**Product**
A palm-sized camera drone with four ducted rotors, and a twin-stick hand remote that holds the pilot's phone.

**Who it is for**
- Beginners and teenagers who fly indoors and in still air.
- Sold online by a brand that pays for returns. Most returns come from broken guards, lost pieces and dead batteries.

**Volume and money**
- 200,000 sets a year.
- Retail price 49 dollars; factory cost aim 15 dollars.

**Aircraft**
- At most 150 mm wide, 135 mm long and 55 mm high, and at most 70 g.
- Hovers for 0.09 h (5.4 min) on a charge, taking 13.5 W at 3.7 V.
- Lifts at least 1.3 times its weight at half charge.
- Propellers guarded all round at the sides.
- Camera tilts in flight from 36° above the horizon to straight down.
- Live picture on the phone, with no extra receiver.
- Holds its place indoors with hands off the sticks.
- Rotors stop by themselves if one is blocked or the link is lost.

**Battery**
- Changed without tools; spares are sold singly.
- Charged outside the aircraft from 5 V by the Micro-USB lead that the brand already packs.

**Remote**
- At most 135 x 95 x 62 mm, closed.
- Takes phones 65 to 78 mm wide, up to 9 mm thick and 240 g, and holds them upside down.
- Controls the aircraft to 40 m outdoors, in the licence-free 2.4 GHz band.
- Runs on AAA cells. Toy safety: their cover opens only with a tool, and its fastener can't get lost.
- Sticks take a 10 N thumb push against their stops.

**Environment**
- 5 to 40 °C, dry.
- Aircraft and remote survive a fall of 1.5 m onto a wooden floor; the packed box survives 1 m.

**Maker**
A contract maker of electronic toys with tool room, machining, sheet metal, die casting, moulding, pressing, wire forming, die cutting, painting, printing and circuit assembly, and the usual catalogue suppliers.

# The design

**What the brief comes down to**

Weight decides most things. I plan for 60 g, so each rotor carries 15 g (0.147 N) in hover. Hover takes 13.5 W x 0.09 h = 1.2 Wh. A 1.5 m fall brings 0.06 kg x 9.81 x 1.5 m = 0.9 J. The cost aim favours few pieces and simple electronics.

**Choices weighed**

| Question | Option | Result |
|---|---|---|
| Guards | Folding arms, open propellers | Four hinges and latches, and still no guard |
| | Fixed arms, clip-on guards | Four more pieces to lose or break in the post |
| | **Rings moulded into the body** | One piece; a larger mould, paid for at this volume |
| Motors | Brushless | Six transistors each, 24 in all |
| | **Brushed, direct drive** | One transistor each; the brushes wear |
| Camera drive | Servo on the tilt axis | 14.5 mm servo + 17.4 mm pod = 31.9 mm, in a nose under 28 mm wide |
| | **Servo behind, with a link** | Fits |
| Phone holder | One sliding stage | 77 mm travel + 15 mm still guided = 92 mm; a 95 mm remote leaves about 88 mm |
| | **Two stages of 42.5 mm** | Fits in an 82 mm case |

**Rotors and rings**

The propellers are 44 mm across in 47 mm bores, with 1.4 mm clear at the blade corners. 52 mm propellers would make the aircraft 30 + 2 x 55 + 2 x 5.8 = 151.6 mm wide, which is over the limit.

At 0.147 N, a 44 mm disc needs 0.93 W of ideal power, or 3.7 W for four. The rest of the 13.5 W covers motor and blade losses and the electronics.

Each motor is a 7 x 16 mm coreless unit with its own sintered bushes. I estimate 0.7 mN m in hover and 1.1 at full throttle, where it draws 1.7 A and lifts about 24 g. Rotors on a diagonal turn the same way, so the torques cancel.

The can stands in a cup on three spokes. A tight band and three crush ribs grip it, and a snapped cap keeps it from rising. The cups reach lowest, so they are also the landing legs. The wide spoke carries the leads.

**A body that weighs little**

The upper body carries all four rings, with walls from 0.8 mm up. The lower frame has a 0.75 mm deck and belly, and carries cups and spokes. Both are polypropylene. The shells come to about 21 g; in ABS they would weigh 21 x 1.05 / 0.90 = 24.5 g. Four pegs locate the rings, and six screws from below hold the shells.

**Tilting the camera**

Servo crank and pod pin both have a 6.5 mm radius, and the link is 20 mm long, so pod and servo turn alike. The pins hang straight down in mid-range. At either end they are 63° off, which leaves a lever of 6.5 x cos 63° = 2.95 mm, well away from dead centre.

A torsion spring takes up the play, which would otherwise show in the picture. It gives 0.5 to 2 mN m. A 5 g pod with its weight 5 mm off the axis would add 0.25 mN m. The servo is rated at 7 mN m, and the journals run plastic on plastic.

**Power and signals**

A 400 mAh cell holds 0.4 x 3.7 = 1.48 Wh, of which hover needs 82%. The peak is 4 x 1.7 + 0.6 + 0.06 = 7.5 A. The cell gives 18 A, and its plug carries 9 A.

The pack slides in from the tail and clicks. Its own charge board has the Micro-USB socket and charges only while a thermistor reads 0 to 45 °C. Foam over and ahead of the cell takes up swelling and knocks.

The flight board holds the radio, the inertial sensor and one switch and shunt per motor, so it can see a blocked rotor. The video board sends the picture by Wi-Fi and reads a second, downward camera to hold position. Aerials are 31 mm wires, a quarter wave at 2.4 GHz.

Motor leads run under the wide spokes to keyed plugs. The front camera's flex lead is long enough for the highest tilt, and slackens as the camera turns down.

**The remote**

Three AAA cells at 1.1 V still give 3.3 V for a 3.0 V regulator; two would give 2.2 V. The battery door has two tabs and a captive screw.

One tension spring closes both stages of the phone holder. Its rate is 79,000 x 0.45⁴ / (8 x 3.35³ x 124) = 0.087 N/mm. That gives 6.2 N on a 65 mm phone and 7.3 N on a 78 mm one, against 2.4 N of phone weight.

The sticks' domes stop on the front shell at 25°, before the bought modules' own gates at 30°.

**Materials and processes at 200,000 a year**

| Pieces | Material | Process | What it asks of the shape |
|---|---|---|---|
| Upper body, lower frame, motor caps, propellers, battery case and lid, cradle, baffle | PP | Injection moulding | Draft; openings where steel passes through to form rails and loops |
| Pod, bezel, remote shells, door, holder, its slide, keys, power button and slider, sticks | ABS | Injection moulding | Draft; gates on hidden edges |
| Crank, link | Acetal | Injection moulding | Pins and bores along the pull |
| Cell contacts | DC01 steel, nickel plated | Stamping | Flat plates with tags |
| Window ring | 5052 aluminium | Stamping | Flat |
| Tilt spring | 301 stainless | Wire forming | Straight legs |
| Holder and cell springs | Spring steel, nickel plated | Coiling | Loops or closed ends |
| Windows, foam, rubber pads | PC, foam, EPDM | Die cutting | Flat sheet |
| Four boards | FR-4 | Etching, soldering | 0.8 mm in the aircraft, 1.6 mm in the remote |

Colour is moulded in, so nothing is painted.

Bought parts: motors, servo, cameras, cell, connectors, aerials, switches, stick modules, AAA cells and 22 screws.

**Assembly and service**

1. Motors, caps, downward camera and video board go into the lower frame.
2. Pod, spring, link and servo are built into the cradle on the bench. The cradle then goes in before the flight board covers the camera's socket.
3. The upper body closes over them, and the propellers are pressed on.
4. The remote's shells are closed with the jaw held open.

The buyer changes the battery by hand. A motor change means pulling off its propeller, undoing six screws and one plug, and unsnapping its cap.

**Check against the brief**

| Target | Verdict |
|---|---|
| 200,000 a year | Not shown: the processes suit it, but cavities and cycle times have to be worked out |
| 15 dollars factory cost, 49 retail | Not costed; a priced parts list is due before tooling. Brushed motors, one-piece rings and unpainted plastic serve it |
| Aircraft 150 x 135 x 55 mm | Met: 135.6 x 119 x 48.7 mm, at the camera's worst angle |
| 70 g | Met: about 60 g, estimated |
| 0.09 h hover at 13.5 W, 3.7 V | To be tested; the cell holds 1.48 Wh against 1.2 |
| Lift 1.3 at half charge | To be tested; estimated 86 g / 60 g = 1.43 |
| Side guards | Met: hub tops lie 0.5 mm below the rings' lowest crest |
| Tilt 36° up to straight down | Met: 126° |
| Live picture, holding position | To be tested |
| Rotors stop by themselves | To be tested |
| Battery change, Micro-USB charging | Met: a finger latch frees the pack, which has its own charge socket |
| Remote 135 x 95 x 62 mm | Met: 120 x 85.4 x 55.6 mm |
| Phones 65 to 78 mm wide, 9 mm thick, 240 g | Met: opens 86 mm, takes 10 mm; grip 6.2 N or more holds its 2.4 N upside down |
| 40 m control | To be tested |
| AAA cells, cover with captive fastener | Met: the screw's 2.2 mm thread can't pass the door's 1.9 mm hole |
| 10 N on a stick | To be tested; 10 N x 5.5 mm bends the 3.2 mm knob pin at 17 MPa |
| 5 to 40 °C | To be tested |
| Falls, boxed and unboxed | To be tested; the box isn't in the model yet |

Weak spots still open:
- Lift falls to about 1.3 on a nearly spent or an aged cell. If ageing takes it under 1.3 at half charge, a cell with less resistance is needed.
- The video processor gets 3.07 V at worst and needs 3.0. That 0.07 V rests on estimated drops, so a buck-boost converter must go in unless a worst-case sum clears it.
- That processor's pin order must be checked against its data sheet before boards are ordered.
- Pulling the battery is the only hard isolation. The instructions must say so.

design.py (build123d, millimetres) builds the pieces and their assembly, and ends with product, the parts list, where each made piece names the folder of its shop programs. Its other words: bodies: what moves as one, the first standing still; joins: how the copies of a body hold; joints: a tree, each at 0 in the pose drawn; after: joints that move first; holds_by: the pair that keeps a setting, or hand, or load; stops: copies that meet at the end of a range; loops: pins that close a linkage; springs: their two ends; cables: drawn only; order: each copy with the way it comes from, and how far; show: about six seconds of the product at work; comes_out: pulls right out; beside: lies by the product; limbs: a latch, tab or flap that bends as part of its piece; yearly: how many are made in a year; spec: the ratings, loads, sizes and flows of such a product; aside: pushed off its place meanwhile; drives: what moves each axis; balances: it walks, flies, swims or balances. Part 1 of 3:

FILE: design.py
"""L28 ducted camera quadcopter with its remote. The nose points to -y; the aircraft's left side is +x."""

import functools
import math

from build123d import *


DRAFT = 1.0  # degrees, on walls
RIB_DRAFT = 0.6  # degrees, on ribs and bosses and in bores
PLAY = 0.1  # between moulded pieces that lie against each other
RUN = 0.2  # on the diameter of moulded pins that turn or locate
LIFT = 0.3  # where the tolerances of three or more pieces add up

# ---- Airframe
WALL, FRAME_WALL = 0.8, 0.75  # of the upper body, and of the other pieces that are polypropylene for their weight
ROTOR_X, ROTOR_Y = 38.5, 28
BORE_R = 23.5
SPLIT_Z = 20.5  # the upper body meets the lower frame here
SKIRT_Z, SKIRT_RUN = 23, (23, 34)  # the rings' outer skirt rises to this height between these x
BAND_Z, BAND_R = 17.3, 24.4  # the lower frame's band under each ring
LEAN = 0.0004  # the nose and tail faces lean in by this much of y for each mm of height
# The fuselage: y, crown z, crease x, crease z, half width at the split
BACK = [(-58.8, 38.5, 10.3, 38, 11.3), (-57.3, 41.6, 10.7, 41, 12.2), (-53.8, 44.2, 11.2, 43.5, 13.2), (-47, 45.9, 11.6, 45.1, 13.9), (-38, 46.6, 11.7, 45.7, 14.2),
        (-27, 46.7, 11.7, 45.8, 14.4), (-14, 46, 11.6, 45.1, 15.1), (-2, 44.8, 11.5, 43.9, 15.3), (12, 42.3, 11.2, 41.5, 15.1), (27, 38.3, 10.4, 37.6, 14.4),
        (40, 33.8, 9.6, 33.2, 14.1), (46, 31.3, 8.9, 30.8, 13.4), (49, 29.6, 7.7, 29.2, 11.7), (51, 27.4, 6, 27.1, 8.6)]
# A ring: angle from outboard toward the waist, crest radius, crest z, outer radius
DUCT = [(0, 27.5, 26, 29.3), (45, 27.5, 26, 29.3), (56, 27.6, 26, 29.4), (66, 28.3, 26, 30.7), (77, 28.7, 26.1, 32.4), (90, 28.2, 26.4, 32.4), (105, 29.2, 27.2, 33.2),
        (120, 32.5, 29.2, 36.2), (131, 37.2, 32, 40.5), (146, 32.8, 31.8, 36.2), (162, 29.4, 30, 32.2), (180, 28.2, 29.4, 30.5), (200, 28.3, 29.4, 30.5),
        (215, 28.3, 28.8, 30.3), (232, 27.8, 27.1, 29.7), (252, 27.5, 26.1, 29.3), (270, 27.5, 26, 29.3), (360, 27.5, 26, 29.3)]
BLEND = 3  # the blend between fuselage and rings runs this far onto each
KEEL = [(-44, 18.3), (-34, 12.6), (-24, 7.4), (-17, 6.7), (38, 6.7)]  # y, z of the belly
CHINE_X, CHINE_R = 13.5, 2  # the belly's half width at the keel, and its edge
SLOT_HALF, SLOT_Y = 9.5, -39.5  # the camera's slot
CHIN = [(-60, 30), (-58, 26.8), (-55.8, 25.2), (-45.6, SPLIT_Z)]  # y, z of the cheeks' lower edge
CHEEK_FLAT = (12.2, -50, 40, 3.2, 4)  # a flat on each cheek: through x, y, z, turned by so many degrees in plan, and leaning in by so many
CHEEK_NICK = (12.85, -49, 27.8)  # x of its floor, y, and z of its foot; it runs out upward
SEAM_Y, SEAM_W, SEAM_DEEP, SEAM_END_Z = -14.5, 0.4, 0.2, 31.5
NICK_X, NICK_LONG = 4.3, 3
PANE_Y, PANE_Z, PANE_SLOPE = 3.5, 42.85, 10  # the icon window's underside
OPENING_W, OPENING_L, OPENING_R = 10, 15.6, 0.6
SURROUND, SURROUND_BEVEL = [(2.1, 0.3), (1.2, 1.55)], 0.3  # the raised frame round it: width and height at its foot and at its top
PANE_W, PANE_L, PANE_T, PANE_R = 11.3, 16.9, 0.5, 0.6  # the window lies behind that frame
BAFFLE_X, BAFFLE_Y, BAFFLE_Z, BAFFLE_LEG, SLEEVE_Z = 5.8, 8.5, 32, (2.4, 4.2), 39.3  # its half sizes where the sleeve grips it
LAMP_X, LAMP_Y = 2.15, 3.45
BUTTON_Y, BUTTON_D, BUTTON_Z, BUTTON_SLOPE, COLLAR_Z = 26.7, 5.8, 38.4, 17, 35.2
SPOKE_ROOT, SPOKE_END = (4.8, 11.3), (24, 18.1)  # radius, z of a spoke's middle
SPOKE_H, SPOKE_W, WIRE_SPOKE_W, CHANNEL_W = 2.5, 1.5, 3.7, 1.3
WIRE_ANGLE = -120  # of the wide spoke, from outboard
FOOT_R, FOOT_D, FOOT_Z, FOOT_ANGLES = 26.6, 4, 17.6, {-1: -63, 1: -37}  # on the front and the rear rings
PEG_D, PEG_H = 1.6, 2.2
CUP_R, CUP_TOP, CUP_HOLE, CUP_GRIP = 4.8, 14.6, 6, 8
CAP_R, CAP_TOP = 4.9, 19.45
LOOP_R, LOOP_W, LOOP_BAR, LOOP_Z, LOOP_TOP = 5.8, 5.8, 1.15, 9.8, 16.6
LUG_R, LUG_Z, LUG_ANGLES = 5.35, 11.2, (60, 180, 300)
VENT_W, VENT_R, VENT_Z = 2.6, 2.9, 16.9  # the caps' windows
WIRE_HOLE = (20.5, 5, 7)  # x, width and length of the hole that the motor plugs pass
WAIST_SCREW, CORNER_SCREW = (33, 0), (17.2, 43.6)
SCREW_D, SCREW_L, PILOT_D, CLEAR_D, BOSS_D = 1.4, 4, 1.05, 1.6, 3.2  # tapping screws
COOLING_SLOTS, SLOT_PITCH, SLOT_W = [(6, -27.7, 7.5), (4, -10, 5)], 3, 1.6  # in the belly, under both ends of the video board: count, y, length
LAMP_SLOT = (8.5, -12, 5)  # x, y, length

# ---- Rotors
MOTOR_D, MOTOR_L, MOTOR_SHAFT, MOTOR_SHAFT_L, MOTOR_NOSE = 7, 16, 1.0, 5, 2.5  # coreless motor 7 x 16
MOTOR_Z = 18.4  # the can's front face
PRESS, PROP_PRESS, RIB_PRESS, GLUE_GAP = 0.04, 0.03, 0.09, 0.15  # on the diameter; RIB_PRESS is over crush ribs
PROP_Z, HUB_R, HUB_LOW, HUB_HIGH = 22.1, 2.9, -2.2, 3.4
BLADE = [(2, 2.8, 22), (5, 4.3, 27), (9, 6, 22), (13, 6.7, 17), (17, 6.4, 14), (20.7, 5.5, 12), (22, 4.2, 11)]  # radius, chord, pitch angle
BLADE_EDGE, BLADE_CAMBER = 0.55, 0.45
# name, side, end, hand (1: anticlockwise from above), angle of the blades
ROTORS = [("front left", 1, -1, -1, 28), ("front right", -1, -1, 1, 60), ("rear right", -1, 1, -1, 52), ("rear left", 1, 1, 1, 32)]

# ---- Camera and its tilt drive
PIVOT_Y, PIVOT_Z = -48.3, 35.8
TILT_UP, TILT_RANGE = 36, 126  # as drawn it looks up; it turns until it looks straight down
POD_R, POD_HALF, POD_FACE, POD_EDGE, POD_WALL = 10, 8.7, 6, 1.6, 1.1
TRUNNION_D, ARBOR_D, JOURNAL_D, JOURNAL_END = 3, 4.8, 2.2, 11.3  # the right trunnion is the spring's arbor
COIL_R, COIL_WIRE, COIL_PITCH, COIL_TURNS, COIL_PRELOAD = 3, 0.25, 0.3, 2.9, 45
COIL_START, COIL_LEGS, COIL_PIN_D, COIL_PIN_AT = 224, (12.3, 4.6), 1.4, 3.6  # where the fixed leg joins it, in degrees below ahead
POD_SEAM = -1.4  # a seam line runs across the top of the drum, this far from the pivot
POD_PEGS = [(3.2, -7.4), (3.2, 7.4)]
FLEX_W, FLEX_ARC = 5.4, (88, 230)  # the flex lead's way out of the pod
BEZEL_R, BEZEL_FRONT, SPIGOT_R, HOOD_R = 8.7, 10.6, 4.5, 3.4
GLASS_R, GLASS_T, RING_R, RING_T = 7.3, 0.5, 6.55, 0.3
CAMERA_W, CAMERA_T, BARREL_D, BARREL_L, LENS_D = 8, 2.6, 6.6, 4, 4.4  # camera module
CAMERA_AT = 4.6  # from the pivot to the foot of the lens barrel
CRANK_R, PIN_D, LINK_X, LINK_T = 6.5, 1.6, 8.85, 1.15
SERVO_Y, SERVO_X = -28.3, 5  # its shaft, and the face that this stands on
SERVO_W, SERVO_L, SERVO_H, SERVO_END, SERVO_SHAFT, SERVO_FLAT = 8.2, 16, 14.5, 4.2, 2.8, 1.0  # 2 g servo
CRADLE_Z, CRADLE_X, CRADLE_BACK, CRADLE_SCREW = 20.6, 10.3, -37.7, (5.2, -35.1)
POCKET_TOP, POCKET_RIBS = 32.5, (-6.5, 2)  # of the servo's pocket, and x of its crush ribs
FLOW_Y, FLOW_Z = -17.5, 11.8  # the downward camera
FLOW_SEAT = FLOW_Z - BARREL_L - PLAY
FLOW_PAD, FLOW_PAD_T = (6, 6, 1), 3  # width, length and corner radius; the video board squeezes it by a third

# ---- Boards and battery
BOARD_T = 0.8
FLIGHT_Z, FLIGHT_W, FLIGHT_Y, FLIGHT_SCREW = 26, 24.8, (-19.5, 32), (9.6, -5.8)
VIDEO_Z, VIDEO_W, VIDEO_Y, VIDEO_SCREW = 16.4, 23.4, (-32, -9), (8.6, -21)
RAILS, RAIL_X, RAIL_T, RAIL_LEAD = [(1, 12), (20, 31)], 9.6, 1, (2.4, 1.1)  # y of the rails over the battery, their inner edge, and the run and rise of their lead-in
LEDGE_YS = [ys[1] for ys in RAILS]  # the rails' rear brackets also carry the flight board, the last behind its switch
SOCKET_PITCH, SOCKET_L, SOCKET_H, LEAD_Z = 1.2, 4.6, 1.6, 0.9  # Molex Pico-EZmate
MOTOR_SOCKETS = {-1: (8.9, 0.4), 1: (8.9, 6.2)}  # for the front and the rear motors
SERVO_SOCKET, LINK_SOCKET, VIDEO_SOCKET = (0, -15.8), (7.7, -15.8), (7.7, -12.8)
# Flex sockets, with their mouths toward -y: place; width, length and height; the lead's width, and its height over the board
CAMERA_SOCKET, FLOW_SOCKET = ((0, -12), (6.9, 3.2, 1), (FLEX_W, 0.5)), ((0, -28.8), (8.4, 4, 1.9), (4.5, 0.9))
FLIGHT_AERIAL, VIDEO_AERIAL, AERIAL_D, AERIAL_RISE, AERIAL_RUN = (-5.7, -17.6), (-6, -27.6), 0.8, 4, 26
TACT = (4.2, 3.2, 2.5, 0.2)  # tact switch: length, width, height, travel
PACK_W, PACK_Y, PACK_Z = 22.4, (-1, 46.9), (KEEL[-1][1] + FRAME_WALL + PLAY, 19.55)
PACK_GATE_Y = RAILS[-1][1] + 4  # the stubs of the case's and the lid's gates stay behind the rails' last bracket
SKIRT_H, WELD_H, WELD_SHEAR = 1.1, 0.7, 0.2  # the lid's skirt; this much of it is so much wider than the case, and melts
CELL_W, CELL_L, CELL_T, CELL_Y, CELL_Z = 20, 37, 7.5, 8.6, 9.9  # a 752035 is 2 longer with its protection board
TAPE, BUFFER, TAPE_T = (14, 26, 1), (14, 6.6, 1), 2  # foam over and ahead of the cell: width, length and corner radius; it is squeezed by 25 to 30%, and lets the cell swell
PLUG_W, PLUG_H, PLUG_Z, POLE_PITCH, POLE_D, FUNNEL_D = 7.8, 4.4, 14.5, 2.5, 1, 2.3
BULKHEAD_Y, CHARGER_Z = 6.3, PLUG_Z - PLUG_H / 2 - BOARD_T  # the charge board lies in the pack's nose, ahead of the bulkhead
USB_W, USB_L, USB_H, USB_MOUTH = 7.5, 5, 2.5, (6.9, 1.85)  # USB Micro-B receptacle
PLUG_TAB, LEAD_PADS, CHARGE_LAMP = (5, 3.6), [(8.2, 4.2), (-8.2, 4.2), (-8.2, 2)], (-7.9, 3.2)  # the leads are plus, minus and thermistor
BLADE_SOCKET_Y, SOCKET_BACK, SOCKET_W, SOCKET_EARS, DOCK_Z = -3.6, -5.6, 6, (8, -2.05), 16.5  # its ears: width over both, and their rear face
LATCH_W, LATCH_Y, LATCH_ROOT, LATCH_SLIT, LATCH_SWING = 12, (24, 41.4), 1.9, 1, 5
BARB_W, BARB_Y, BARB_H, GRIP_YS, GRIP_PROUD = 7, 35.5, 0.75, (38.8, 40.9), 1.2  # the grip's two ridges stand this far under the belly

# ---- Remote, in its own axes: x to the right, y up, z toward the pilot; z = 0 where its shells meet
REMOTE_AT = (-72, 73, 0)
CASE = [(42, 0, 16), (60, 9.6, 7), (60, 48, 200), (58.8, 78.3, 2.6), (39.8, 82, 3)]  # x, y and corner radius of its right half
CASE_WALL, FACE_Z, REAR_Z = 1.5, 12, -27.3
FACET_X, FACET_Y, FACET_ANGLE = 40.8, 11.5, 9
NOTCH_HALF, NOTCH_Y, NOTCH_CORNER = 26.6, 80, (3.1, 2.2)
STICK_X, STICK_Y, STICK_Z, STICK_SWING = 37.8, 58.8, 5, 25
DOME_R, NECK_D, KNOB_D, KNOB_Z, KNOB_WAIST, KNOB_H = 12.5, 5.4, 8, 17.5, 2.2, 5.5
KNOB_PIN, BRIM_R, BRIM_Z = 3.2, 13.5, (0.4, 1.4)  # the dome's brim stops the stick on the front shell
RIM = [(15.6, 9), (15.4, 12.3), (14.5, 13.3), (13.9, 13.3), (13.6, 13.8)]  # radius, z of the ring round a stick
RIM_HOLE = [(12.4, 13.8), (10.6, 12.5)]
DOME_GAP = 0.4  # under its edge the ring is relieved, so that the dome swings free
MODULE_W, MODULE_POT, MODULE_SHAFT, MODULE_TOP, MODULE_SWING = 13, 2.6, 4, 11, 30  # stick module
LARGE_KEY_D, SMALL_KEY_D, KEY_PROUD, KEY_PLAY, KEY_GUIDE = 10.2, 6.8, 1.1, 0.15, 3.4
FLANGE_T = 1  # of the keys
KEY_FLANGE_Z, BUTTON_FLANGE_Z = FACE_Z - KEY_GUIDE - LIFT - FLANGE_T, COLLAR_Z - LIFT - FLANGE_T
LARGE_KEYS = [(-18.2, 40.8), (18.2, 40.8)]
CLUSTER, CLUSTER_R = (36.9, 29.1), 7.2
SMALL_KEYS = [(CLUSTER[0] + CLUSTER_R * a, CLUSTER[1] + CLUSTER_R * b) for a, b in ((1, 0), (0, 1), (-1, 0), (0, -1))]
CORNER_KEYS, CORNER_DROP = [(-53.2, 71.2), (53.2, 71.2)], 2
SHOULDER_X, SHOULDER_L, SHOULDER_PROUD = 48.2, 14.4, 0.8
SHOULDER_W, SHOULDER_Z, SHOULDER_DEEP = 12.4, -6.5, 3.9  # these keys lie in the rear shell, behind the phone
SLIDER_Y, SLIDER_L, SLIDER_W, SLIDER_BEVEL = 40.8, 15.6, 6.6, (0.8, 0.4)
DOT_Y, DOT_PITCH, DOT_D, DOT_COUNT = 29.1, 3.1, 1.2, 5
BAR_TOP, PAD_X, PAD_TOP = 83, (14, 26.3), 85.4
# The phone holder is a telescope: its stem runs in a slide, and the slide in the case. One spring draws both in. It opens 86, and takes phones to 10 thick
HOLDER_WALL, HOLDER_FOOT, STAGE_TRAVEL, STOP_H = 1.4, 6.5, 42.5, 3
STEM_HALF, STEM_Z, STEM_TOP, SLIDE_HALF = 9.4, -12.1, -6.2, 13.3
SLIDE_Z, SLIDE_TOP = STEM_Z - PLAY - HOLDER_WALL, STEM_Z + 2 * HOLDER_WALL + PLAY
HOOKS = [(37, 56), (60, 78)]  # y of the slide's hooks over the stem's flanges
JAW_Y, LIP_Z, LIP_T = 83.8, 11.6, 1.8
SEAT_X, SEAT_Y, GROOVE_Y, PHONE_T = 19, 79.8, 80.8, 10.2  # the phone stands in a groove of the front shell, behind two lips
GUIDE_Y = HOLDER_FOOT + STOP_H + STAGE_TRAVEL
GUIDE_POST, GUIDE_POST_D = (SLIDE_HALF - HOLDER_WALL / 2, GUIDE_Y), 2.6
RUBBER, RUBBER_T = (8, 9, 0.5), 1.5  # a pad's length, width and corner radius
PULL_D, PULL_WIRE, PULL_COILS, PULL_FREE = 3.8, 0.45, 124, 61.5  # the holder's spring: 0.7 N shut, 7 N on a phone
PULL_POSTS, PULL_POST_D, PULL_Z = (4.2, 76), 2.5, -9.9  # y of its posts on the case and on the stem
LEAD_Y, LEAD_PINS = 8.5, (9, 13, 17)  # the plus lead weaves between these pins, under the holder's track
PANEL_Z, PANEL_T = -3.6, 1.6  # the remote's board
PANEL_SCREWS = [(s * x, y) for s in (-1, 1) for x, y in ((52.5, 46), (24, 23))]
CASE_SCREWS = [(s * x, y) for s in (-1, 1) for x, y in ((21, 71.5), (43, 12.5))]
CASE_SCREW_D, CASE_SCREW_L, CASE_PILOT, CASE_CLEAR, CASE_BOSS, WELL_D = 2.2, 6.5, 1.75, 2.5, 4.4, 4.8
PANEL_SOCKET, PANEL_AERIAL, BUZZER = (-36, 30), (-21, 62), (43, 37)
AAA_D, AAA_L, AAA_PITCH, AAA_Z = 10.3, 44.3, 11.2, REAR_Z + 6.9  # IEC R03 cells
BAY_Y, BAY_FLOOR, BAY_WALL = 30, REAR_Z + 12.2, 1.3
BAY_W = 3 * AAA_PITCH + 0.4
DOOR_SCREW_Y, DOOR_SLIDE, DOOR_TABS = BAY_Y + BAY_W / 2 + 5.5, 1.4, (-12, 12)
DOOR_SCREW_L, DOOR_THREAD, DOOR_NECK, DOOR_HOLE = 10, 4.4, 1.6, 1.9  # its thread can't pass the door's hole, so the screw stays in the door
STRIP_T, CONTACT_W, CONTACT_H, CONTACT_R, TAG_W, TAG_LEG = 0.3, 8.4, 10, 0.6, 2.4, 2
SPRING_D, SPRING_WIRE, SPRING_COILS, SPRING_FREE, SPRING_FITTED = 4, 0.45, 5, 8.5, 5.2  # 4 to 6 N on cells from 43.3 to 44.5 long
BAY_HALF = (AAA_L + SPRING_FITTED) / 2 + STRIP_T

# ---- The remote's slide switch, from its data sheet
SLIDE_SWITCH_L = 8.6  # body length along the travel
SLIDE_SWITCH_W = 4.4  # body width
SLIDE_SWITCH_H = 4.5  # body height, along the lever
SLIDE_SWITCH_TURN = 0  # 0: lever up from the board, 90: lever level with the board
SLIDE_SWITCH_MID = 2.25  # height of the body's middle above the board
SLIDE_SWITCH_LEVER = 4  # how far the lever stands out
SLIDE_SWITCH_LEVER_X = 2  # lever size along the travel
SLIDE_SWITCH_LEVER_Y = 1.5  # lever size across
SLIDE_SWITCH_TRAVEL = 2  # travel from one position to the next
SLIDE_SWITCH_WAYS = 2  # positions
SLIDE_SWITCH_PINS = [[-2, 0], [0, 0], [2, 0]]  # pins' places on the board, x and y
SLIDE_SWITCH_PEGS = [-4.1, 4.1]  # x of the frame's solder legs, if it has them
SLIDE_SWITCH_PIN = 0.6  # pin width


def between(rows, places):
    """Rows at the given values of the first column, on smooth curves that never overshoot the given rows."""
    rates = [[(v - u) / (b[0] - a[0]) for u, v in zip(a, b)] for a, b in zip(rows, rows[1:])]
    slopes = [rates[0], *([2 * p * q / (p + q) if p * q > 0 else 0 for p, q in zip(a, b)] for a, b in zip(rates, rates[1:])), rates[-1]]
    out = []
    for s in places:
        k = max(i for i in range(len(rows) - 1) if i == 0 or rows[i][0] <= s)
        h = rows[k + 1][0] - rows[k][0]
        t = (s - rows[k][0]) / h
        out.append([(1 + 2 * t) * (1 - t) ** 2 * a + t * (1 - t) ** 2 * h * p + t * t * (3 - 2 * t) * b + t * t * (t - 1) * h * q
                    for a, b, p, q in zip(rows[k], rows[k + 1], slopes[k], slopes[k + 1])])
    return out


def steep(rows, place, column):
    """How much thicker than square to itself a wall measures along this column."""
    a, b = between(rows, (place - 0.05, place + 0.05))
    return math.hypot(1, (b[column] - a[column]) / 0.1)


def slant(height, angle=DRAFT):
    return abs(height) * math.tan(math.radians(angle))


def polar(radius, angle):
    return radius * math.cos(math.radians(angle)), radius * math.sin(math.radians(angle))


def both_sides(x, y):
    return [(x, y), (-x, y)]


def post(at, d, tip, root, draft=RIB_DRAFT):
    """A drafted boss or core pin along z, d across at its tip."""
    plane = Plane((at[0], at[1], root), z_dir=(0, 0, 1 if tip > root else -1))
    return Solid.make_cone(d / 2 + slant(tip - root, draft), d / 2, abs(tip - root), plane)


def rib(xs, ys, tip, root, draft=RIB_DRAFT):
    """A drafted rib or pocket along z, over xs and ys at its tip."""
    (x0, x1), (y0, y1) = sorted(xs), sorted(ys)
    ring = lambda z, g: Wire.make_polygon([(x0 - g, y0 - g, z), (x1 + g, y0 - g, z), (x1 + g, y1 + g, z), (x0 - g, y1 + g, z)])
    return Solid.make_loft([ring(root, slant(tip - root, draft)), ring(tip, 0)], ruled=True)


def crush_rib(crest, foot, top, lead):
    """An upright crest at x on a wall toward +x, which runs out into the wall above its top."""
    vee = lambda z, x, half: Wire.make_polygon([(x, 0, z), (x + 0.4, -half, z), (x + 0.4, half, z)])
    return Solid.make_loft([vee(foot, crest, 1.1), vee(top, crest, 0.4), vee(lead, crest + 0.35, 0.4)], ruled=True)


def block(xs, ys, zs):
    (x0, x1), (y0, y1), (z0, z1) = sorted(xs), sorted(ys), sorted(zs)
    return Solid.make_box(x1 - x0, y1 - y0, z1 - z0, Plane((x0, y0, z0)))


def turned(points):
    """A ring or a round piece about z from its (radius, z) corners."""
    return Solid.revolve(Face(Wire.make_polygon([(r, 0, z) for r, z in points])), 360, Axis.Z)


def across(points, xs):
    """A side outline of (y, z) corners, drawn out along x."""
    return Solid.extrude(Face(Wire.make_polygon([(xs[0], y, z) for y, z in points])), (xs[1] - xs[0], 0, 0))


def along(points, ys):
    """A front outline of (x, z) corners, drawn out along y."""
    return Solid.extrude(Face(Wire.make_polygon([(x, ys[0], z) for x, z in points])), (0, ys[1] - ys[0], 0))


# ---------------------------------------------------------------- Airframe

def back_section(y, inset, floor):
    """The fuselage across: two flanks, two creases and the crown."""
    _, top, cx, cz, w = between(BACK, [y])[0]
    top, cz = top - 1.2 * inset * steep(BACK, y, 1), cz - 1.2 * inset * steep(BACK, y, 3)  # crown and flanks are thicker, for the seam
    cx, w = cx - 0.95 * inset * steep(BACK, y, 2), w - 1.1 * inset * steep(BACK, y, 4)
    knee = cz - 1.9 * (w - cx) * min(1, (cz - SPLIT_Z) / 16)
    p = lambda x, z: (x, y * (1 - LEAN * (z - SPLIT_Z)), z)
    flank = lambda s: Edge.make_bezier(p(s * w, floor), p(s * (w - 0.35), knee), p(s * cx, cz))
    return Wire([flank(1), Edge.make_bezier(p(cx, cz), p(0, 2 * top - cz), p(-cx, cz)), flank(-1), Edge.make_line(p(-w, floor), p(w, floor))])


def cheek_flats(inset):
    """What is planed off the two cheeks."""
    x, y, z, turn, lean = CHEEK_FLAT
    wedge = Location((x - inset, y, z), (0, -lean, -turn)) * block((0, 6), (-15, 45), (-35, 15))
    return [wedge, wedge.mirror(Plane.YZ)]


@functools.cache
def fuselage(inset=0.0):
    """The fuselage's outer body, or the room in it behind a wall of that thickness. The cheeks' tips stay solid."""
    first, last, count = BACK[0][0] + 2.25 * inset, BACK[-1][0] - 1.3 * inset, 26
    spread = lambda k: (1 - math.cos(math.pi * (0.06 + 0.88 * k / count)) / math.cos(0.06 * math.pi)) / 2  # sections crowd toward the ends
    body = Solid.make_loft([back_section(first + (last - first) * spread(k), inset, SPLIT_Z - inset) for k in range(count + 1)])
    return body.cut(*cheek_flats(1.1 * inset))


def duct_section(row, inset):
    """A ring across: bell mouth, crest and skirt."""
    angle, crest, top, outer = row
    bore, outer, top = BORE_R + inset, outer - inset, top - inset * (1 + 0.04 * (top - DUCT[0][2]))
    high, floor = top - SPLIT_Z, SPLIT_Z - 0.3 * inset
    p = lambda r, z: (*polar(r, -angle), z)
    return Wire([Edge.make_bezier(p(bore, floor), p(bore + 0.12, SPLIT_Z + 0.48 * high), p(bore + 0.42 * (crest - bore), top), p(crest, top)),
                 Edge.make_bezier(p(crest, top), p(crest + 0.95 * (outer - crest), top), p(outer - 0.12, top - 0.25 * high), p(outer, floor)),
                 Edge.make_line(p(outer, floor), p(bore, floor))])


@functools.cache
def rings(inset=0.0):
    """The two rings of the left side with the waist between them, or the hollow under them."""
    first, second = (Solid.make_loft([duct_section(row, inset) for row in between(DUCT, [start + 7.5 * k for k in range(25)])]) for start in (-10, 170))
    rear = (Pos(ROTOR_X, ROTOR_Y) * first.fuse(second)).split(Plane.XZ, Keep.BOTTOM)
    return rear.fuse(rear.mirror(Plane.XZ))


@functools.cache
def ring_blend():
    """The cove that runs between the left flank and the rings, from the cheek to the tail."""
    body, ring = fuselage(), rings()
    seam = Wire([e for e in new_edges(body, ring, combined=body.fuse(ring)) if e.bounding_box().max.Z > SPLIT_Z + 1])
    flank, bell = (Shell([f for f in solid.faces() if f.bounding_box().max.Z > SPLIT_Z + 1]) for solid in (body, ring))
    sections = []
    for t in (k / 48 for k in range(1, 48)):
        corner, run = seam @ t, (seam @ (t + 0.02) - seam @ (t - 0.02)).normalized()
        n1, n2 = (min(skin.faces(), key=lambda f: f.distance_to(corner)).normal_at(corner) for skin in (flank, bell))
        ways = [n.cross(run).normalized() * math.copysign(BLEND, n.cross(run).dot(other)) for n, other in ((n1, n2), (n2, n1))]
        a, b = (skin.closest_points(corner + way)[0] - n * 0.1 for skin, way, n in zip((flank, bell), ways, (n1, n2)))
        chord, middle = (b - a).normalized(), (a + b) / 2
        out = chord.cross((n1 + n2).cross(chord)).normalized()
        deep = (middle - corner).dot(out)
        buried = Wire.make_polygon([b, b + chord * 0.2 - out * 0.7, middle - out * (deep + 1.4), a - chord * 0.2 - out * 0.7, a], close=False)
        sections.append(Wire([Edge.make_bezier(a, middle - out * (0.9 * deep + 0.05), b), *buried.edges()]))
    first, last = ([section.translate((0, 0, -2.2 * k)) for k in (1, 2, 3)] for section in (sections[0], sections[-1]))
    return Solid.make_loft([*first[::-1], *sections, *last]).split(Plane.XY.offset(SPLIT_Z))


def rotor_places():
    """Each rotor's axis on the floor, with x pointing outboard."""
    return [Location((side * ROTOR_X, end * ROTOR_Y), 90 - 90 * side) for _, side, end, *_ in ROTORS]


def foot_places():
    return [Location((side * ROTOR_X, end * ROTOR_Y), 90 + side * (FOOT_ANGLES[end] - 90)) for _, side, end, *_ in ROTORS]


SHELL_SCREWS = [*both_sides(*WAIST_SCREW), *both_sides(*CORNER_SCREW), *both_sides(CORNER_SCREW[0], -CORNER_SCREW[1])]
PANE_PLANE = Location((0, PANE_Y, PANE_Z), (-PANE_SLOPE, 0, 0))


def under_skirts(lift=0.0):
    """The room under the rings' outer skirts."""
    start, end = SKIRT_RUN
    wedge = along([(start - 4, SPLIT_Z - 4 * (SKIRT_Z - SPLIT_Z) / (end - start) + lift), (end, SKIRT_Z + lift), (75, SKIRT_Z + lift), (75, 15), (start - 4, 15)], (-65, 65))
    wedge = wedge.cut(*[post((ROTOR_X, s * ROTOR_Y), 2 * BORE_R + (1.2 if lift else 5.4), 30, 10, 0.01) for s in (1, -1)])
    return [wedge, wedge.mirror(Plane.YZ)]


def under_chin(lift=0.0):
    (y0, z0), (y1, z1) = CHIN[-2:]
    return across([*[(y, z + lift) for y, z in CHIN[:-1]], (2 * y1 - y0, 2 * z1 - z0 + lift), (2 * y1 - y0, 12), (CHIN[0][0], 12)], (-14.2, 14.2))


def camera_slot():
    with BuildPart() as slot:
        with BuildSketch(Plane.XY.offset(48)):
            with Locations((0, SLOT_Y - 12)):
                RectangleRounded(2 * SLOT_HALF + 0.1, 24, 1)
        extrude(amount=-30, taper=RIB_DRAFT)
    return slot.part


def seam_grooves():
    """The cross seam with its two nicks, and a nick in each cheek."""
    groove = Solid.extrude(Face(back_section(SEAM_Y, -0.4, 19)).cut(Face(back_section(SEAM_Y, SEAM_DEEP, 18))).faces()[0], (0, SEAM_W, 0))
    top, front = (back_section(y, SEAM_DEEP, 18).edges().sort_by(Axis.Z)[-1].position_at(0.5 - NICK_X / 23).Z for y in (SEAM_Y, SEAM_Y - NICK_LONG))
    nicks = [across([(SEAM_Y, top - 0.05), (SEAM_Y - NICK_LONG, front - 0.05), (SEAM_Y - NICK_LONG, 48), (SEAM_Y, 48)], (x - SEAM_W / 2, x + SEAM_W / 2)) for x in (-NICK_X, NICK_X)]
    x, y, z = CHEEK_NICK
    nicks += [rib((side * x, side * (x + 0.6)), (y - SEAM_W / 2, y + SEAM_W / 2), z, z + 6) for side in (1, -1)]
    return [groove & block((-20, 20), (-20, -10), (SEAM_END_Z, 50)), *nicks]


def round_window(width, height):
    """The window's opening, that much wider all round and that far over the window's underside."""
    with BuildSketch(Plane(PANE_PLANE).offset(height)) as outline:
        RectangleRounded(OPENING_W + 2 * width, OPENING_L + 2 * width, OPENING_R + width)
    return outline.sketch


def round_baffle(out, tip, root):
    return rib((-BAFFLE_X - out, BAFFLE_X + out), (PANE_Y - BAFFLE_Y - out, PANE_Y + BAFFLE_Y + out), tip, root)


def window_pocket():
    """Takes the window from below, and grips the baffle behind it by four crush ribs."""
    grips = [Location((x, PANE_Y + y), turn) * crush_rib(-RIB_PRESS / 2, PANE_Z + 2 * PANE_T - math.copysign(slant(y, PANE_SLOPE), y), SLEEVE_Z + 1, SLEEVE_Z)
             for x, y, turn in ((BAFFLE_X, 0, 0), (0, BAFFLE_Y, 90), (-BAFFLE_X, 0, 180), (0, -BAFFLE_Y, 270))]
    return round_baffle(PLAY, PANE_Z + 3, SLEEVE_Z - 1).split(Plane(PANE_PLANE).offset(PANE_T), Keep.BOTTOM).cut(*grips)


@functools.cache
def make_upper_body():
    left = rings()
    hollow = rings(WALL).cut(*[rib((0, 14.7), ys, 15, 40) for ys in ((-60, -40), (38, 60))])  # it spares the cheeks and the tail
    with BuildPart() as room:  # the fuselage's room, less what stands in it
        add(fuselage(WALL))
        add(round_baffle(WALL + RUN, SLEEVE_Z, 48), mode=Mode.SUBTRACT)  # the baffle's sleeve
        add(post((0, BUTTON_Y), BUTTON_D + 2.6, COLLAR_Z, 42), mode=Mode.SUBTRACT)  # the button's collar
        for side in (1, -1):  # keepers that close the camera's bearings
            add(rib((side * CRADLE_X, side * 15), (PIVOT_Y - 0.9, PIVOT_Y + 0.9), PIVOT_Z + JOURNAL_D / 2 + LIFT, 48), mode=Mode.SUBTRACT)
            add(rib((side * (FLIGHT_W / 2 - 0.8), side * 16), (BUTTON_Y - WALL, BUTTON_Y), FLIGHT_Z + BOARD_T + RUN, 48), mode=Mode.SUBTRACT)  # keeps the flight board's tail on its ledge
        add(rib((-6, 3), (SERVO_Y - 0.6, SERVO_Y + 0.6), PIVOT_Z + SERVO_END + LIFT, 48), mode=Mode.SUBTRACT)  # keeps the servo in its pocket
    with BuildPart() as bosses:  # under the left rings
        add([post(at, BOSS_D, SPLIT_Z, 34) for at in SHELL_SCREWS if at[0] > 0])
        for end in (1, -1):
            turn = math.degrees(math.atan2(end * (CORNER_SCREW[1] - ROTOR_Y), CORNER_SCREW[0] - ROTOR_X))
            add(Location((ROTOR_X, end * ROTOR_Y), turn) * rib((BORE_R + 0.7, 26), (-1.1, 1.1), SPLIT_Z, 34))
        for place in foot_places()[::3]:
            add(place * post((FOOT_R, 0), FOOT_D, SPLIT_Z, 28))
            add(place * rib((BORE_R + 0.7, FOOT_R), (-1.5, 1.5), SPLIT_Z, 28))
            add(place * rib((FOOT_R, FOOT_R + 2.2), (-1.5, 1.5), SKIRT_Z + 0.1, 28))
        add(Pos(0, 0, -WALL / 2) * left, mode=Mode.INTERSECT)
    with BuildPart() as body:
        add([fuselage(), left, left.mirror(Plane.YZ)])
        add([ring_blend(), ring_blend().mirror(Plane.YZ)])
        loft([round_window(*level) for level in SURROUND], ruled=True)
        add([room.part, hollow, hollow.mirror(Plane.YZ)], mode=Mode.SUBTRACT)
        add([*under_skirts(), under_chin(), camera_slot()], mode=Mode.SUBTRACT)
        add([bosses.part, bosses.part.mirror(Plane.YZ)])
        add([post(at, PILOT_D - 0.05, SPLIT_Z + SCREW_L, SPLIT_Z - 1, DRAFT) for at in SHELL_SCREWS], mode=Mode.SUBTRACT)
        add([place * post((FOOT_R, 0), PEG_D + RUN, SPLIT_Z + PEG_H + 1, SPLIT_Z - 1, 0.01) for place in foot_places()], mode=Mode.SUBTRACT)
        add(seam_grooves(), mode=Mode.SUBTRACT)
        add(window_pocket(), mode=Mode.SUBTRACT)
        loft([round_window(0, PANE_T), round_window(SURROUND_BEVEL, SURROUND[-1][1])], ruled=True, mode=Mode.SUBTRACT)
        add(post((0, BUTTON_Y), BUTTON_D + 2 * KEY_PLAY, 41, COLLAR_Z - 1), mode=Mode.SUBTRACT)
        add(block((-0.65, 0.65), (BUTTON_Y - 5, BUTTON_Y), (COLLAR_Z - 1, COLLAR_Z + 1.6)), mode=Mode.SUBTRACT)  # keyway
    return body.part


def belly_section(y, inset):
    keel = between(KEEL, [y])[0][1] + inset * steep(KEEL, y, 1)
    w, top = between(BACK, [y])[0][4] - inset, SPLIT_Z + 2 * inset
    chine = w - (w + inset - min(CHINE_X, w + inset - 0.7)) * (SPLIT_Z - keel) / (SPLIT_Z - KEEL[-1][1])
    r = min(CHINE_R - inset, 0.6 * (top - keel))
    right = [Edge.make_bezier((chine - r, y, keel), (chine, y, keel), (chine + (w - chine) * r / (top - keel), y, keel + r))]
    right.append(Edge.make_line(right[0] @ 1, (w, y, top)))
    return Wire([Edge.make_line((r - chine, y, keel), (chine - r, y, keel)), *right, Edge.make_line((w, y, top), (-w, y, top)), *[e.mirror(Plane.YZ) for e in right[::-1]]])


@functools.cache
def belly(inset=0.0):
    """The tub under the fuselage, or the room in it, which is open at the tail for the battery."""
    first, last = KEEL[0][0], KEEL[-1][0]
    nose = [block((-20, 20), (first - 1, first + 1.3 * inset), (0, 30))] if inset else []
    tail = across([(last + 0.1 * inset + (z - SPLIT_Z) * slant(1), z) for z in (0, 30)] + [(last + 5, 30), (last + 5, 0)], (-20, 20))
    return Solid.make_loft([belly_section(first + (last + 0.5 - first) * k / 20, inset) for k in range(21)]).cut(tail, *nose)


def spoke_z(r):
    return SPOKE_ROOT[1] + (r - SPOKE_ROOT[0]) * (SPOKE_END[1] - SPOKE_ROOT[1]) / (SPOKE_END[0] - SPOKE_ROOT[0])


@functools.cache
def motor_mount():
    """The rear left cup on its three spokes inside its band; the wide spoke points to the waist."""
    mid = SPOKE_ROOT[1]
    with BuildPart() as mount:
        with BuildSketch(Plane.XZ):
            with BuildLine():
                Polyline((0, 0), (CUP_R - slant(mid), 0), (CUP_R, mid), (CUP_R - slant(CUP_TOP - mid), CUP_TOP), (0, CUP_TOP), close=True)
            make_face()
            fillet([v for v in vertices() if v.Y < 0.1 and v.X > 1], 1.2)
        revolve(axis=Axis.Z)
        add(turned([(BORE_R + 0.05, BAND_Z), (BAND_R - 0.06, BAND_Z), (BAND_R, SPLIT_Z), (BORE_R + 0.05, SPLIT_Z), (BORE_R, spoke_z(BORE_R))]))
        for angle, width in ((0, SPOKE_W), (120, SPOKE_W), (WIRE_ANGLE, WIRE_SPOKE_W)):
            with BuildSketch(Plane.YZ.offset(4)) as section:
                with Locations((0, spoke_z(4))):
                    RectangleRounded(width, SPOKE_H, 0.45)
            reach = BAND_R - 0.3 - 4
            spoke = extrude(section.sketch, amount=math.hypot(reach, spoke_z(4 + reach) - spoke_z(4)), dir=(reach, 0, spoke_z(4 + reach) - spoke_z(4)), mode=Mode.PRIVATE)
            add(spoke.rotate(Axis.Z, angle))
        for angle in LUG_ANGLES:  # lugs for the cap's loops
            add(along([(4.2, LUG_Z), (LUG_R, LUG_Z), (LUG_R, LUG_Z + 0.5), (4.2, CUP_TOP - 0.1)], (-1.5, 1.5)).rotate(Axis.Z, angle))
        add([motor_bore(), post((0, 0), CUP_HOLE, 3, -1), wire_channel()], mode=Mode.SUBTRACT)
    return mount.part


def motor_bore():
    """The slit cup grips the 7 mm can over half its length: by a band at its foot, and by three crush ribs with upright crests."""
    r, seat, band = (MOTOR_D - PRESS) / 2, MOTOR_Z - MOTOR_L, 1.2
    crush = crush_rib((MOTOR_D - RIB_PRESS) / 2, seat - 1, seat + CUP_GRIP, seat + CUP_GRIP + 2)
    bore = turned([(0, seat), (r - slant(band, RIB_DRAFT), seat), (r, seat + band), (r + 0.1, seat + band + 0.4), (r + 0.26, CUP_TOP + 1), (0, CUP_TOP + 1)])
    return bore.rotate(Axis.Z, WIRE_ANGLE).cut(*[crush.rotate(Axis.Z, angle) for angle in LUG_ANGLES])


def wire_channel():
    """Up the cup's wall and along the underside of the wide spoke, where it grips the two leads."""
    roof = lambda r: (r, spoke_z(r) + 0.15)
    way = along([(1, -1), (1, roof(4.6)[1]), roof(4.6), roof(BAND_R + 0.5), (BAND_R + 0.5, -1)], (-5, 5))
    return (way & rib((-2, 30), (-CHANNEL_W / 2, CHANNEL_W / 2), 18.6, -2)).rotate(Axis.Z, WIRE_ANGLE)


def deck_plate():
    """Closes the upper body from below: the waist, the four corners and the tail."""
    tail = [(w, y) for y, *_, w in between(BACK, (40, 44, 47, 49, 50.2, BACK[-1][0]))]
    with BuildPart() as deck:
        with BuildSketch(Plane.XY.offset(SPLIT_Z - FRAME_WALL)):
            with GridLocations(2 * ROTOR_X, 2 * ROTOR_Y, 2, 2):
                Circle(DUCT[-4][3])
            Rectangle(2 * SKIRT_RUN[0], 2 * (ROTOR_Y + BAND_R), mode=Mode.INTERSECT)
            with Locations((0, -60)):
                Rectangle(27, 2 * (60 + KEEL[0][0] + 0.5), mode=Mode.SUBTRACT)
            Rectangle(2 * ROTOR_X + 2, 2 * ROTOR_Y)
            with BuildLine():
                Spline(*tail)
                Polyline(tail[-1], (0, tail[-1][1]), (0, 30), (tail[0][0], 30), tail[0])
            half = make_face()
            mirror(half, about=Plane.YZ)
            with GridLocations(2 * ROTOR_X, 2 * ROTOR_Y, 2, 2):
                Circle(BORE_R + 0.5, mode=Mode.SUBTRACT)
        extrude(amount=FRAME_WALL)
    return deck.part


def rail_underside(ys):
    """As (y, z) corners; the rear end turns up to lead the battery in."""
    z, (run, rise) = PACK_Z[1] + PLAY, RAIL_LEAD
    return [(ys[0], z), (ys[1] - run, z), (ys[1], z + rise)]


def rail_rooms():
    """The steel that comes up through the belly and forms the rails' undersides and their brackets' guiding edges."""
    rooms = []
    for ys in RAILS:
        front, knee, back = rail_underside(ys)
        under = across([(ys[0] - 1, 0), (ys[0] - 1, front[1]), knee, back, (ys[1] + 1, back[1]), (ys[1] + 1, 0)], (-20, 20))
        rooms += [under & rib((side * (RAIL_X - PLAY), side * (PACK_W / 2 + PLAY)), (ys[0] - RUN, ys[1] + RUN), back[1], 5) for side in (1, -1)]
    return rooms


def battery_dock():
    """Takes the battery's push and pull off its socket's solder joints, and stops the battery."""
    (width, ears), floor = SOCKET_EARS, KEEL[-1][1] + FRAME_WALL
    half, back = width / 2 + PLAY, SOCKET_BACK - PLAY / 2
    with BuildPart() as dock:
        add(rib((-half - FRAME_WALL, half + FRAME_WALL), (back - FRAME_WALL, PACK_Y[0] - 0.15), DOCK_Z, 6))
        add(rib((-FLIGHT_SCREW[0], FLIGHT_SCREW[0]), (back - FRAME_WALL, back), floor + 3.5, 6))
        add(rib((-half, half), (back, ears + PLAY / 2), floor - 0.1, DOCK_Z + 1), mode=Mode.SUBTRACT)
        add(rib((-SOCKET_W / 2 - PLAY, SOCKET_W / 2 + PLAY), (ears - 1, 0), floor - 0.1, DOCK_Z + 1), mode=Mode.SUBTRACT)
    return dock.part


@functools.cache
def make_lower_frame():
    rear = Pos(ROTOR_X, ROTOR_Y) * motor_mount()
    left = [rear, rear.mirror(Plane.XZ)]
    floor = KEEL[-1][1]
    with BuildPart() as posts:
        add([post(at, BOSS_D, CRADLE_Z, 6) for at in both_sides(*CRADLE_SCREW)])
        add([post(at, BOSS_D, VIDEO_Z, 6) for at in both_sides(*VIDEO_SCREW)])
        add([post(at, BOSS_D, FLIGHT_Z, 6) for at in both_sides(*FLIGHT_SCREW)])
        add(post((0, FLOW_Y), BARREL_D + 2.1, FLOW_Z, 6))  # seat of the downward camera
        add(battery_dock())
        for side in (1, -1):
            add(rib((side * (FLIGHT_SCREW[0] + 1), side * 16), (FLIGHT_SCREW[1] - 0.4, FLIGHT_SCREW[1] + 0.4), SPLIT_Z - 0.8, 6))
            add(rib((side * (CAMERA_W / 2 + 0.15), side * (CAMERA_W / 2 + 0.95)), (FLOW_Y - 1, FLOW_Y + 1), FLOW_Z + 1.5, 6))  # keeps the downward camera square
            for ys in RAILS:  # each rail hangs on two brackets
                under = rail_underside(ys)
                add(across([*under, *[(y, z + RAIL_T) for y, z in under[::-1]]], (side * RAIL_X, side * (PACK_W / 2 + PLAY))))
                add([rib((side * RAIL_X, side * 16), (y, y + inward * FRAME_WALL), FLIGHT_Z if y in LEDGE_YS else under[-1][1] + 1.5, 6) for y, inward in zip(ys, (1, -1))])
        add(belly(FRAME_WALL / 2).split(Plane.XY.offset(SPLIT_Z - 0.3), Keep.BOTTOM).fuse(rib((-12.9, 12.9), (-40, 35), FLIGHT_Z + 1, SPLIT_Z - 0.6)), mode=Mode.INTERSECT)
    with BuildPart() as frame:
        add([belly(), deck_plate(), *left, *[m.mirror(Plane.YZ) for m in left]])
        for side in (1, -1):  # fills the nip between band and tub
            for end in (1, -1):
                add(block((side * 13, side * 18), (end * ROTOR_Y - 9.5, end * ROTOR_Y + 9.5), (BAND_Z, SPLIT_Z - 0.5)).cut(post((side * ROTOR_X, end * ROTOR_Y), 2 * BORE_R + 1, 30, 10, 0.01)))
        add(belly(FRAME_WALL), mode=Mode.SUBTRACT)
        add(posts.part)
        add(rail_rooms(), mode=Mode.SUBTRACT)
        for place in foot_places():  # each foot's peg locates its ring; the screws hold
            with BuildPart(mode=Mode.PRIVATE) as foot:
                add(post((FOOT_R, 0), FOOT_D - 0.3, FOOT_Z, SPLIT_Z, DRAFT))
                fillet(foot.edges().sort_by(Axis.Z)[0], 1.7)
                add(block((BORE_R + 0.5, FOOT_R - 0.3), (-1.3, 1.3), (FOOT_Z + 0.1, SPLIT_Z)))
                add(Pos(FOOT_R, 0) * turned([(0, SPLIT_Z), (PEG_D / 2, SPLIT_Z), (PEG_D / 2, SPLIT_Z + PEG_H - 0.3), (PEG_D / 2 - 0.3, SPLIT_Z + PEG_H), (0, SPLIT_Z + PEG_H)]))
            add(place * foot.part)
        for places, top in ((CRADLE_SCREW, CRADLE_Z), (VIDEO_SCREW, VIDEO_Z), (FLIGHT_SCREW, FLIGHT_Z)):
            add([post(at, PILOT_D - 0.05, top - SCREW_L - 0.4, top + 1, DRAFT) for at in both_sides(*places)], mode=Mode.SUBTRACT)
        add(Pos(0, FLOW_Y) * turned([(0, 6), (LENS_D / 2 + 1.2, 6), (LENS_D / 2 + 0.2, FLOW_SEAT), ((BARREL_D + RUN) / 2, FLOW_SEAT), ((BARREL_D + RUN) / 2 + 0.05, FLOW_Z - 0.3), (BARREL_D / 2 + 0.3, FLOW_Z + 0.1), (0, FLOW_Z + 0.1)]), mode=Mode.SUBTRACT)
        with BuildSketch(Plane.XY.offset(SPLIT_Z - 2)):
            with Locations(*SHELL_SCREWS):
                Circle(CLEAR_D / 2)
            with Locations(*both_sides(WIRE_HOLE[0], 0)):
                RectangleRounded(*WIRE_HOLE[1:], 1.5)
        extrude(amount=3, mode=Mode.SUBTRACT)
        with BuildSketch(Plane.XY.offset(floor - 1)):  # cooling slots, and the window that the battery's barb drops into
            for count, y, length in COOLING_SLOTS:
                with Locations((0, y)):
                    with GridLocations(SLOT_PITCH, 0, count, 1):
                        SlotOverall(length, SLOT_W, rotation=90)
            with Locations(*both_sides(*LAMP_SLOT[:2])):
                SlotOverall(LAMP_SLOT[2], SLOT_W, rotation=90)
            with Locations((0, BARB_Y + PLAY)):
                Rectangle(BARB_W + 1, 3.2, align=(Align.CENTER, Align.MAX))
        extrude(amount=8, mode=Mode.SUBTRACT)
    return frame.part


def cap_room():
    """The steel that forms the cap's inside and the backs of its loops."""
    bore = (MOTOR_D + RUN) / 2
    return turned([(0, LOOP_Z - 1), (CAP_R + slant(CUP_TOP - LOOP_Z + 1), LOOP_Z - 1), (CAP_R, CUP_TOP), (bore + slant(MOTOR_Z - CUP_TOP), CUP_TOP), (bore, MOTOR_Z),
                   (MOTOR_NOSE / 2 + 0.3, MOTOR_Z), (MOTOR_NOSE / 2 + 0.3, CAP_TOP), (0, CAP_TOP)])


def make_motor_cap():
    with BuildPart() as cap:
        add(turned([(0, CUP_TOP), (CAP_R, CUP_TOP), (CAP_R - slant(CAP_TOP - CUP_TOP), CAP_TOP), (0, CAP_TOP)]))
        fillet(cap.edges().sort_by(Axis.Z)[-1], 1.1)
        collar = turned([(4, LOOP_Z), (LOOP_R + slant(LOOP_TOP - LOOP_Z), LOOP_Z), (LOOP_R, LOOP_TOP - 0.8), (4.6, LOOP_TOP + 0.3), (4, LOOP_TOP + 0.3)])
        loop = collar & rib((3, 9), (-LOOP_W / 2 + 0.1, LOOP_W / 2 - 0.1), CAP_TOP, LOOP_Z - 1)
        loop = loop.cut(rib((3, 9), (LOOP_BAR - LOOP_W / 2, LOOP_W / 2 - LOOP_BAR), LOOP_Z + LOOP_BAR, CAP_TOP))
        with PolarLocations(0, 3, LUG_ANGLES[0]):
            add(loop)
        add(cap_room(), mode=Mode.SUBTRACT)
        with PolarLocations(0, 3):
            add(block((VENT_R, 6), (-VENT_W / 2, VENT_W / 2), (VENT_Z, CAP_TOP + 1)), mode=Mode.SUBTRACT)
    return cap.part


def blade_chord(r, hand):
    """The trailing and the leading edge at that radius, as (y, z)."""
    _, chord, angle = between(BLADE, [r])[0]
    y, z = polar(chord / 2, angle)
    return (-hand * y, -z), (hand * y, z)

BLADE_RADII = [BLADE[0][0] + (BLADE[-1][0] - BLADE[0][0]) * math.sin(math.pi / 2 * k / 13.5) / math.sin(math.pi / 2 * 12 / 13.5) for k in range(13)]


def propeller(hand):
    def section(r):
        (y0, z0), (y1, z1) = blade_chord(r, hand)
        e, rise = BLADE_EDGE / 2, BLADE_CAMBER * abs(y1) / 3.2
        return Wire([Edge.make_bezier((r, y0, z0 + e), (r, y1 / 5, e + 2 * rise + z1 / 5 + 0.25), (r, y1, z1 + e)), Edge.make_line((r, y1, z1 + e), (r, y1, z1 - e)),
                     Edge.make_bezier((r, y1, z1 - e), (r, y1 / 5, rise - e + z1 / 5 - 0.15), (r, y0, z0 - e)), Edge.make_line((r, y0, z0 - e), (r, y0, z0 + e))])

    with BuildPart() as prop:
        with BuildSketch(Plane.XZ):
            with BuildLine():
                Polyline((0, MOTOR_Z + MOTOR_SHAFT_L - PROP_Z), ((MOTOR_SHAFT - PROP_PRESS) / 2, MOTOR_Z + MOTOR_SHAFT_L - PROP_Z), ((MOTOR_SHAFT - PROP_PRESS) / 2, HUB_LOW + 0.3), (0.75, HUB_LOW), (1.7, HUB_LOW))
                RadiusArc((1.7, HUB_LOW), (HUB_R, -0.6), -2.4)
                Line((HUB_R, -0.6), (HUB_R, HUB_HIGH - HUB_R))
                RadiusArc((HUB_R, HUB_HIGH - HUB_R), (0, HUB_HIGH), -HUB_R)
                Line((0, HUB_HIGH), (0, MOTOR_Z + MOTOR_SHAFT_L - PROP_Z))
            make_face()
        add(revolve(axis=Axis.Z, mode=Mode.PRIVATE).rotate(Axis.Z, 90))
        with PolarLocations(0, 2):
            add(Solid.make_loft([section(r) for r in BLADE_RADII]))
    return prop.part


def make_propeller_a():
    return propeller(-1)


def make_propeller_b():
    return propeller(1)


def make_icon_window():
    with BuildPart() as pane:
        with BuildSketch():
            RectangleRounded(PANE_W, PANE_L, PANE_R)
        extrude(amount=PANE_T)
    return pane.part


LAMPS = [(x, PANE_Y + y) for x in (-LAMP_X, LAMP_X) for y in (-LAMP_Y, LAMP_Y)]
BAFFLE_TOP = PANE_Z + 2


def make_light_baffle():
    """A cell for each lamp. It holds the window up, and its four legs end just over the flight board, so a finger can't push the window in."""
    out = -slant(BAFFLE_TOP - SLEEVE_Z - 1, RIB_DRAFT)
    x, y, web = BAFFLE_X + out - FRAME_WALL, BAFFLE_Y + out - FRAME_WALL, FRAME_WALL / 2 + slant(BAFFLE_TOP - BAFFLE_Z, RIB_DRAFT)
    with BuildPart() as baffle:
        add(round_baffle(out, BAFFLE_TOP, BAFFLE_Z))
        add([rib((a * web, a * x), (PANE_Y + b * web, PANE_Y + b * y), BAFFLE_TOP, BAFFLE_Z - 0.1) for a in (1, -1) for b in (1, -1)], mode=Mode.SUBTRACT)
        split(bisect_by=Plane(PANE_PLANE), keep=Keep.BOTTOM)
        add([rib([a * edge for edge in BAFFLE_LEG], (PANE_Y + b * (y + RUN), PANE_Y + b * (BAFFLE_Y + RUN)), FLIGHT_Z + BOARD_T + LIFT, BAFFLE_Z) for a in (1, -1) for b in (1, -1)])
    return baffle.part


def make_power_button():
    foot = FLIGHT_Z + BOARD_T + TACT[2]
    with BuildPart() as button:
        add(post((0, 0), BUTTON_D, BUTTON_Z + 2, COLLAR_Z - LIFT))
        add(block((-0.5, 0.5), (-BUTTON_D / 2 - 0.9, 0), (COLLAR_Z - LIFT, COLLAR_Z + 1.1)))  # key
        split(bisect_by=Plane(Location((0, 0, BUTTON_Z), (-BUTTON_SLOPE, 0, 0))), keep=Keep.BOTTOM)
        fillet(button.faces().sort_by(Axis.Z)[-1].edges(), 0.3)
        with Locations((0, 0, BUTTON_FLANGE_Z)):
            Cylinder(BUTTON_D / 2 + 1.1, FLANGE_T, align=(Align.CENTER, Align.CENTER, Align.MIN))  # flange
        add(post((0, 0), BUTTON_D - 1.9, COLLAR_Z + 1.4, BUTTON_FLANGE_Z), mode=Mode.SUBTRACT)
        add(post((0, 0), 1.7, foot, COLLAR_Z + 1.5))
    return button.part


# ---------------------------------------------------------------- Camera pod and tilt drive
# The pod's halves, spring, servo, crank and link lie with z along the tilt axis, x forward and y down.

def pod_body(inset=0.0):
    """The left half of the pod's drum, or the room in it."""
    r, face = POD_R - inset, POD_FACE - inset
    with BuildPart() as body:
        with BuildSketch():
            with BuildLine():
                ThreePointArc((0, r), (-r, 0), (0, -r))
                Polyline((0, -r), (face, -r), (face, r), (0, r))
            make_face()
            fillet(vertices().group_by(Axis.X)[-1], 2.6 - inset)
        extrude(amount=POD_HALF - inset, taper=DRAFT)
        chamfer(body.faces().sort_by(Axis.Z)[-1].edges(), POD_EDGE - 0.6 * inset)
    return body.part


CRANK_MID = 90 + TILT_UP - TILT_RANGE / 2  # the crank pin hangs straight down in the middle of the range


def pod_half(trunnion):
    with BuildPart() as room:
        add(pod_body(POD_WALL))
        add([rib((x - 1.7, POD_FACE), (y - math.copysign(1.7, y), math.copysign(POD_R, y)), 0, POD_HALF) for x, y in POD_PEGS], mode=Mode.SUBTRACT)  # bosses for the pegs
        for side in (1, -1):  # ribs beside the camera keep it square
            add(rib((CAMERA_AT - CAMERA_T, POD_FACE), (side * (CAMERA_W / 2 + 0.15), side * 6.5), 2, POD_HALF), mode=Mode.SUBTRACT)
    with BuildPart() as half:
        add(pod_body())
        add(room.part, mode=Mode.SUBTRACT)
        add(rib((POD_SEAM - SEAM_W / 4, POD_SEAM + SEAM_W / 4), (-math.sqrt((POD_R - SEAM_DEEP) ** 2 - POD_SEAM ** 2), -POD_R - 1), -PLAY, POD_HALF, DRAFT), mode=Mode.SUBTRACT)
        with BuildSketch(Plane.YZ.offset(POD_FACE - POD_WALL - 0.2)):
            Circle(SPIGOT_R + 0.05)
        extrude(amount=2, mode=Mode.SUBTRACT)
        with BuildSketch():
            Polygon((0, 0), *[polar(15, FLEX_ARC[0] + (FLEX_ARC[1] - FLEX_ARC[0]) * k / 3) for k in range(4)], align=None)
        extrude(amount=FLEX_W / 2 + LIFT, mode=Mode.SUBTRACT)
        shoulder = CRADLE_X - 0.25
        add(turned([(0, POD_HALF), (trunnion / 2, POD_HALF), (trunnion / 2, shoulder), (JOURNAL_D / 2, shoulder), (JOURNAL_D / 2, JOURNAL_END - 0.2), (JOURNAL_D / 2 - 0.2, JOURNAL_END), (0, JOURNAL_END)]))
    return half.part


def pin(d, foot, top):
    """A peg with a lead-in."""
    lead = math.copysign(0.25, top - foot)
    return turned([(0, foot), (d / 2, foot), (d / 2, top - lead), (d / 2 - 0.25, top), (0, top)])


def make_pod_left():
    with BuildPart() as half:
        add(pod_half(TRUNNION_D))
        with Locations(polar(CRANK_R, CRANK_MID)):
            add(pin(PIN_D, POD_HALF, LINK_X + LINK_T - 0.05))
        with Locations(*POD_PEGS):
            add(post((0, 0), PEG_D + GLUE_GAP, 5.5, -1), mode=Mode.SUBTRACT)
    return half.part


COIL_END, COIL_Z = COIL_START + 360 * COIL_TURNS, -POD_HALF - COIL_WIRE - COIL_TURNS * COIL_PITCH


def coil_leg(angle, length, z=0, out=0):
    """A point on the spring's tangent at that angle."""
    return (Rot(0, 0, angle) * Pos(COIL_R + out, length, z)).position


def make_tilt_spring():
    with BuildPart() as spring:
        with BuildLine():
            coil = Helix(COIL_PITCH, COIL_TURNS * COIL_PITCH, COIL_R, center=(0, 0, COIL_Z), mode=Mode.PRIVATE).rotate(Axis.Z, COIL_START)
            fixed = Line(coil @ 0 - coil % 0 * COIL_LEGS[0], coil @ 0)
            add(coil)
            Line(coil @ 1, coil @ 1 + coil % 1 * COIL_LEGS[1])
        with BuildSketch(Plane(fixed @ 0, z_dir=fixed % 0)):
            Circle(COIL_WIRE / 2)
        sweep()
    return spring.part


def make_pod_right():
    with BuildPart() as half:
        add(pod_half(ARBOR_D).mirror(Plane.XY))
        add(post((0, 0), ARBOR_D - 2 * POD_WALL - PLAY, -POD_HALF - LIFT, 0), mode=Mode.SUBTRACT)  # cores the arbor
        with Locations(coil_leg(COIL_END + TILT_UP, COIL_PIN_AT, out=(COIL_WIRE + COIL_PIN_D) / 2)):  # winds the spring up as the pod turns down
            add(pin(COIL_PIN_D, -POD_HALF, -POD_HALF - 1))
        with Locations(*POD_PEGS):
            add(pin(PEG_D, 0, PEG_H))
    return half.part


GLASS_Z = BEZEL_FRONT - GLASS_T - RING_T - 0.1


def make_lens_bezel():
    bore, nose, back = (BARREL_D + GLUE_GAP) / 2, CAMERA_AT + BARREL_L, GLASS_Z - POD_WALL
    with BuildPart() as bezel:
        with BuildSketch(Plane.XZ):
            Polygon((BEZEL_R, POD_FACE), (BEZEL_R - 0.08, BEZEL_FRONT - 0.5), (BEZEL_R - 0.55, BEZEL_FRONT), (GLASS_R + 0.25, BEZEL_FRONT), (GLASS_R + PLAY, BEZEL_FRONT - 0.1), (GLASS_R + PLAY, GLASS_Z),
                    (HOOD_R, GLASS_Z), (LENS_D / 2 + 0.2, GLASS_Z - 0.3), (LENS_D / 2 + 0.2, nose), (bore, nose), (bore, CAMERA_AT + 0.3), (bore + 0.3, CAMERA_AT), (SPIGOT_R - 0.05, CAMERA_AT), (SPIGOT_R + 0.03, back),
                    (BEZEL_R - POD_WALL - 0.06, back), (BEZEL_R - POD_WALL, POD_FACE), align=None)
        revolve(axis=Axis.Z)
    return bezel.part


def make_lens_window():
    with BuildPart() as window:
        Cylinder(GLASS_R, GLASS_T, align=(Align.CENTER, Align.CENTER, Align.MIN))
    return window.part
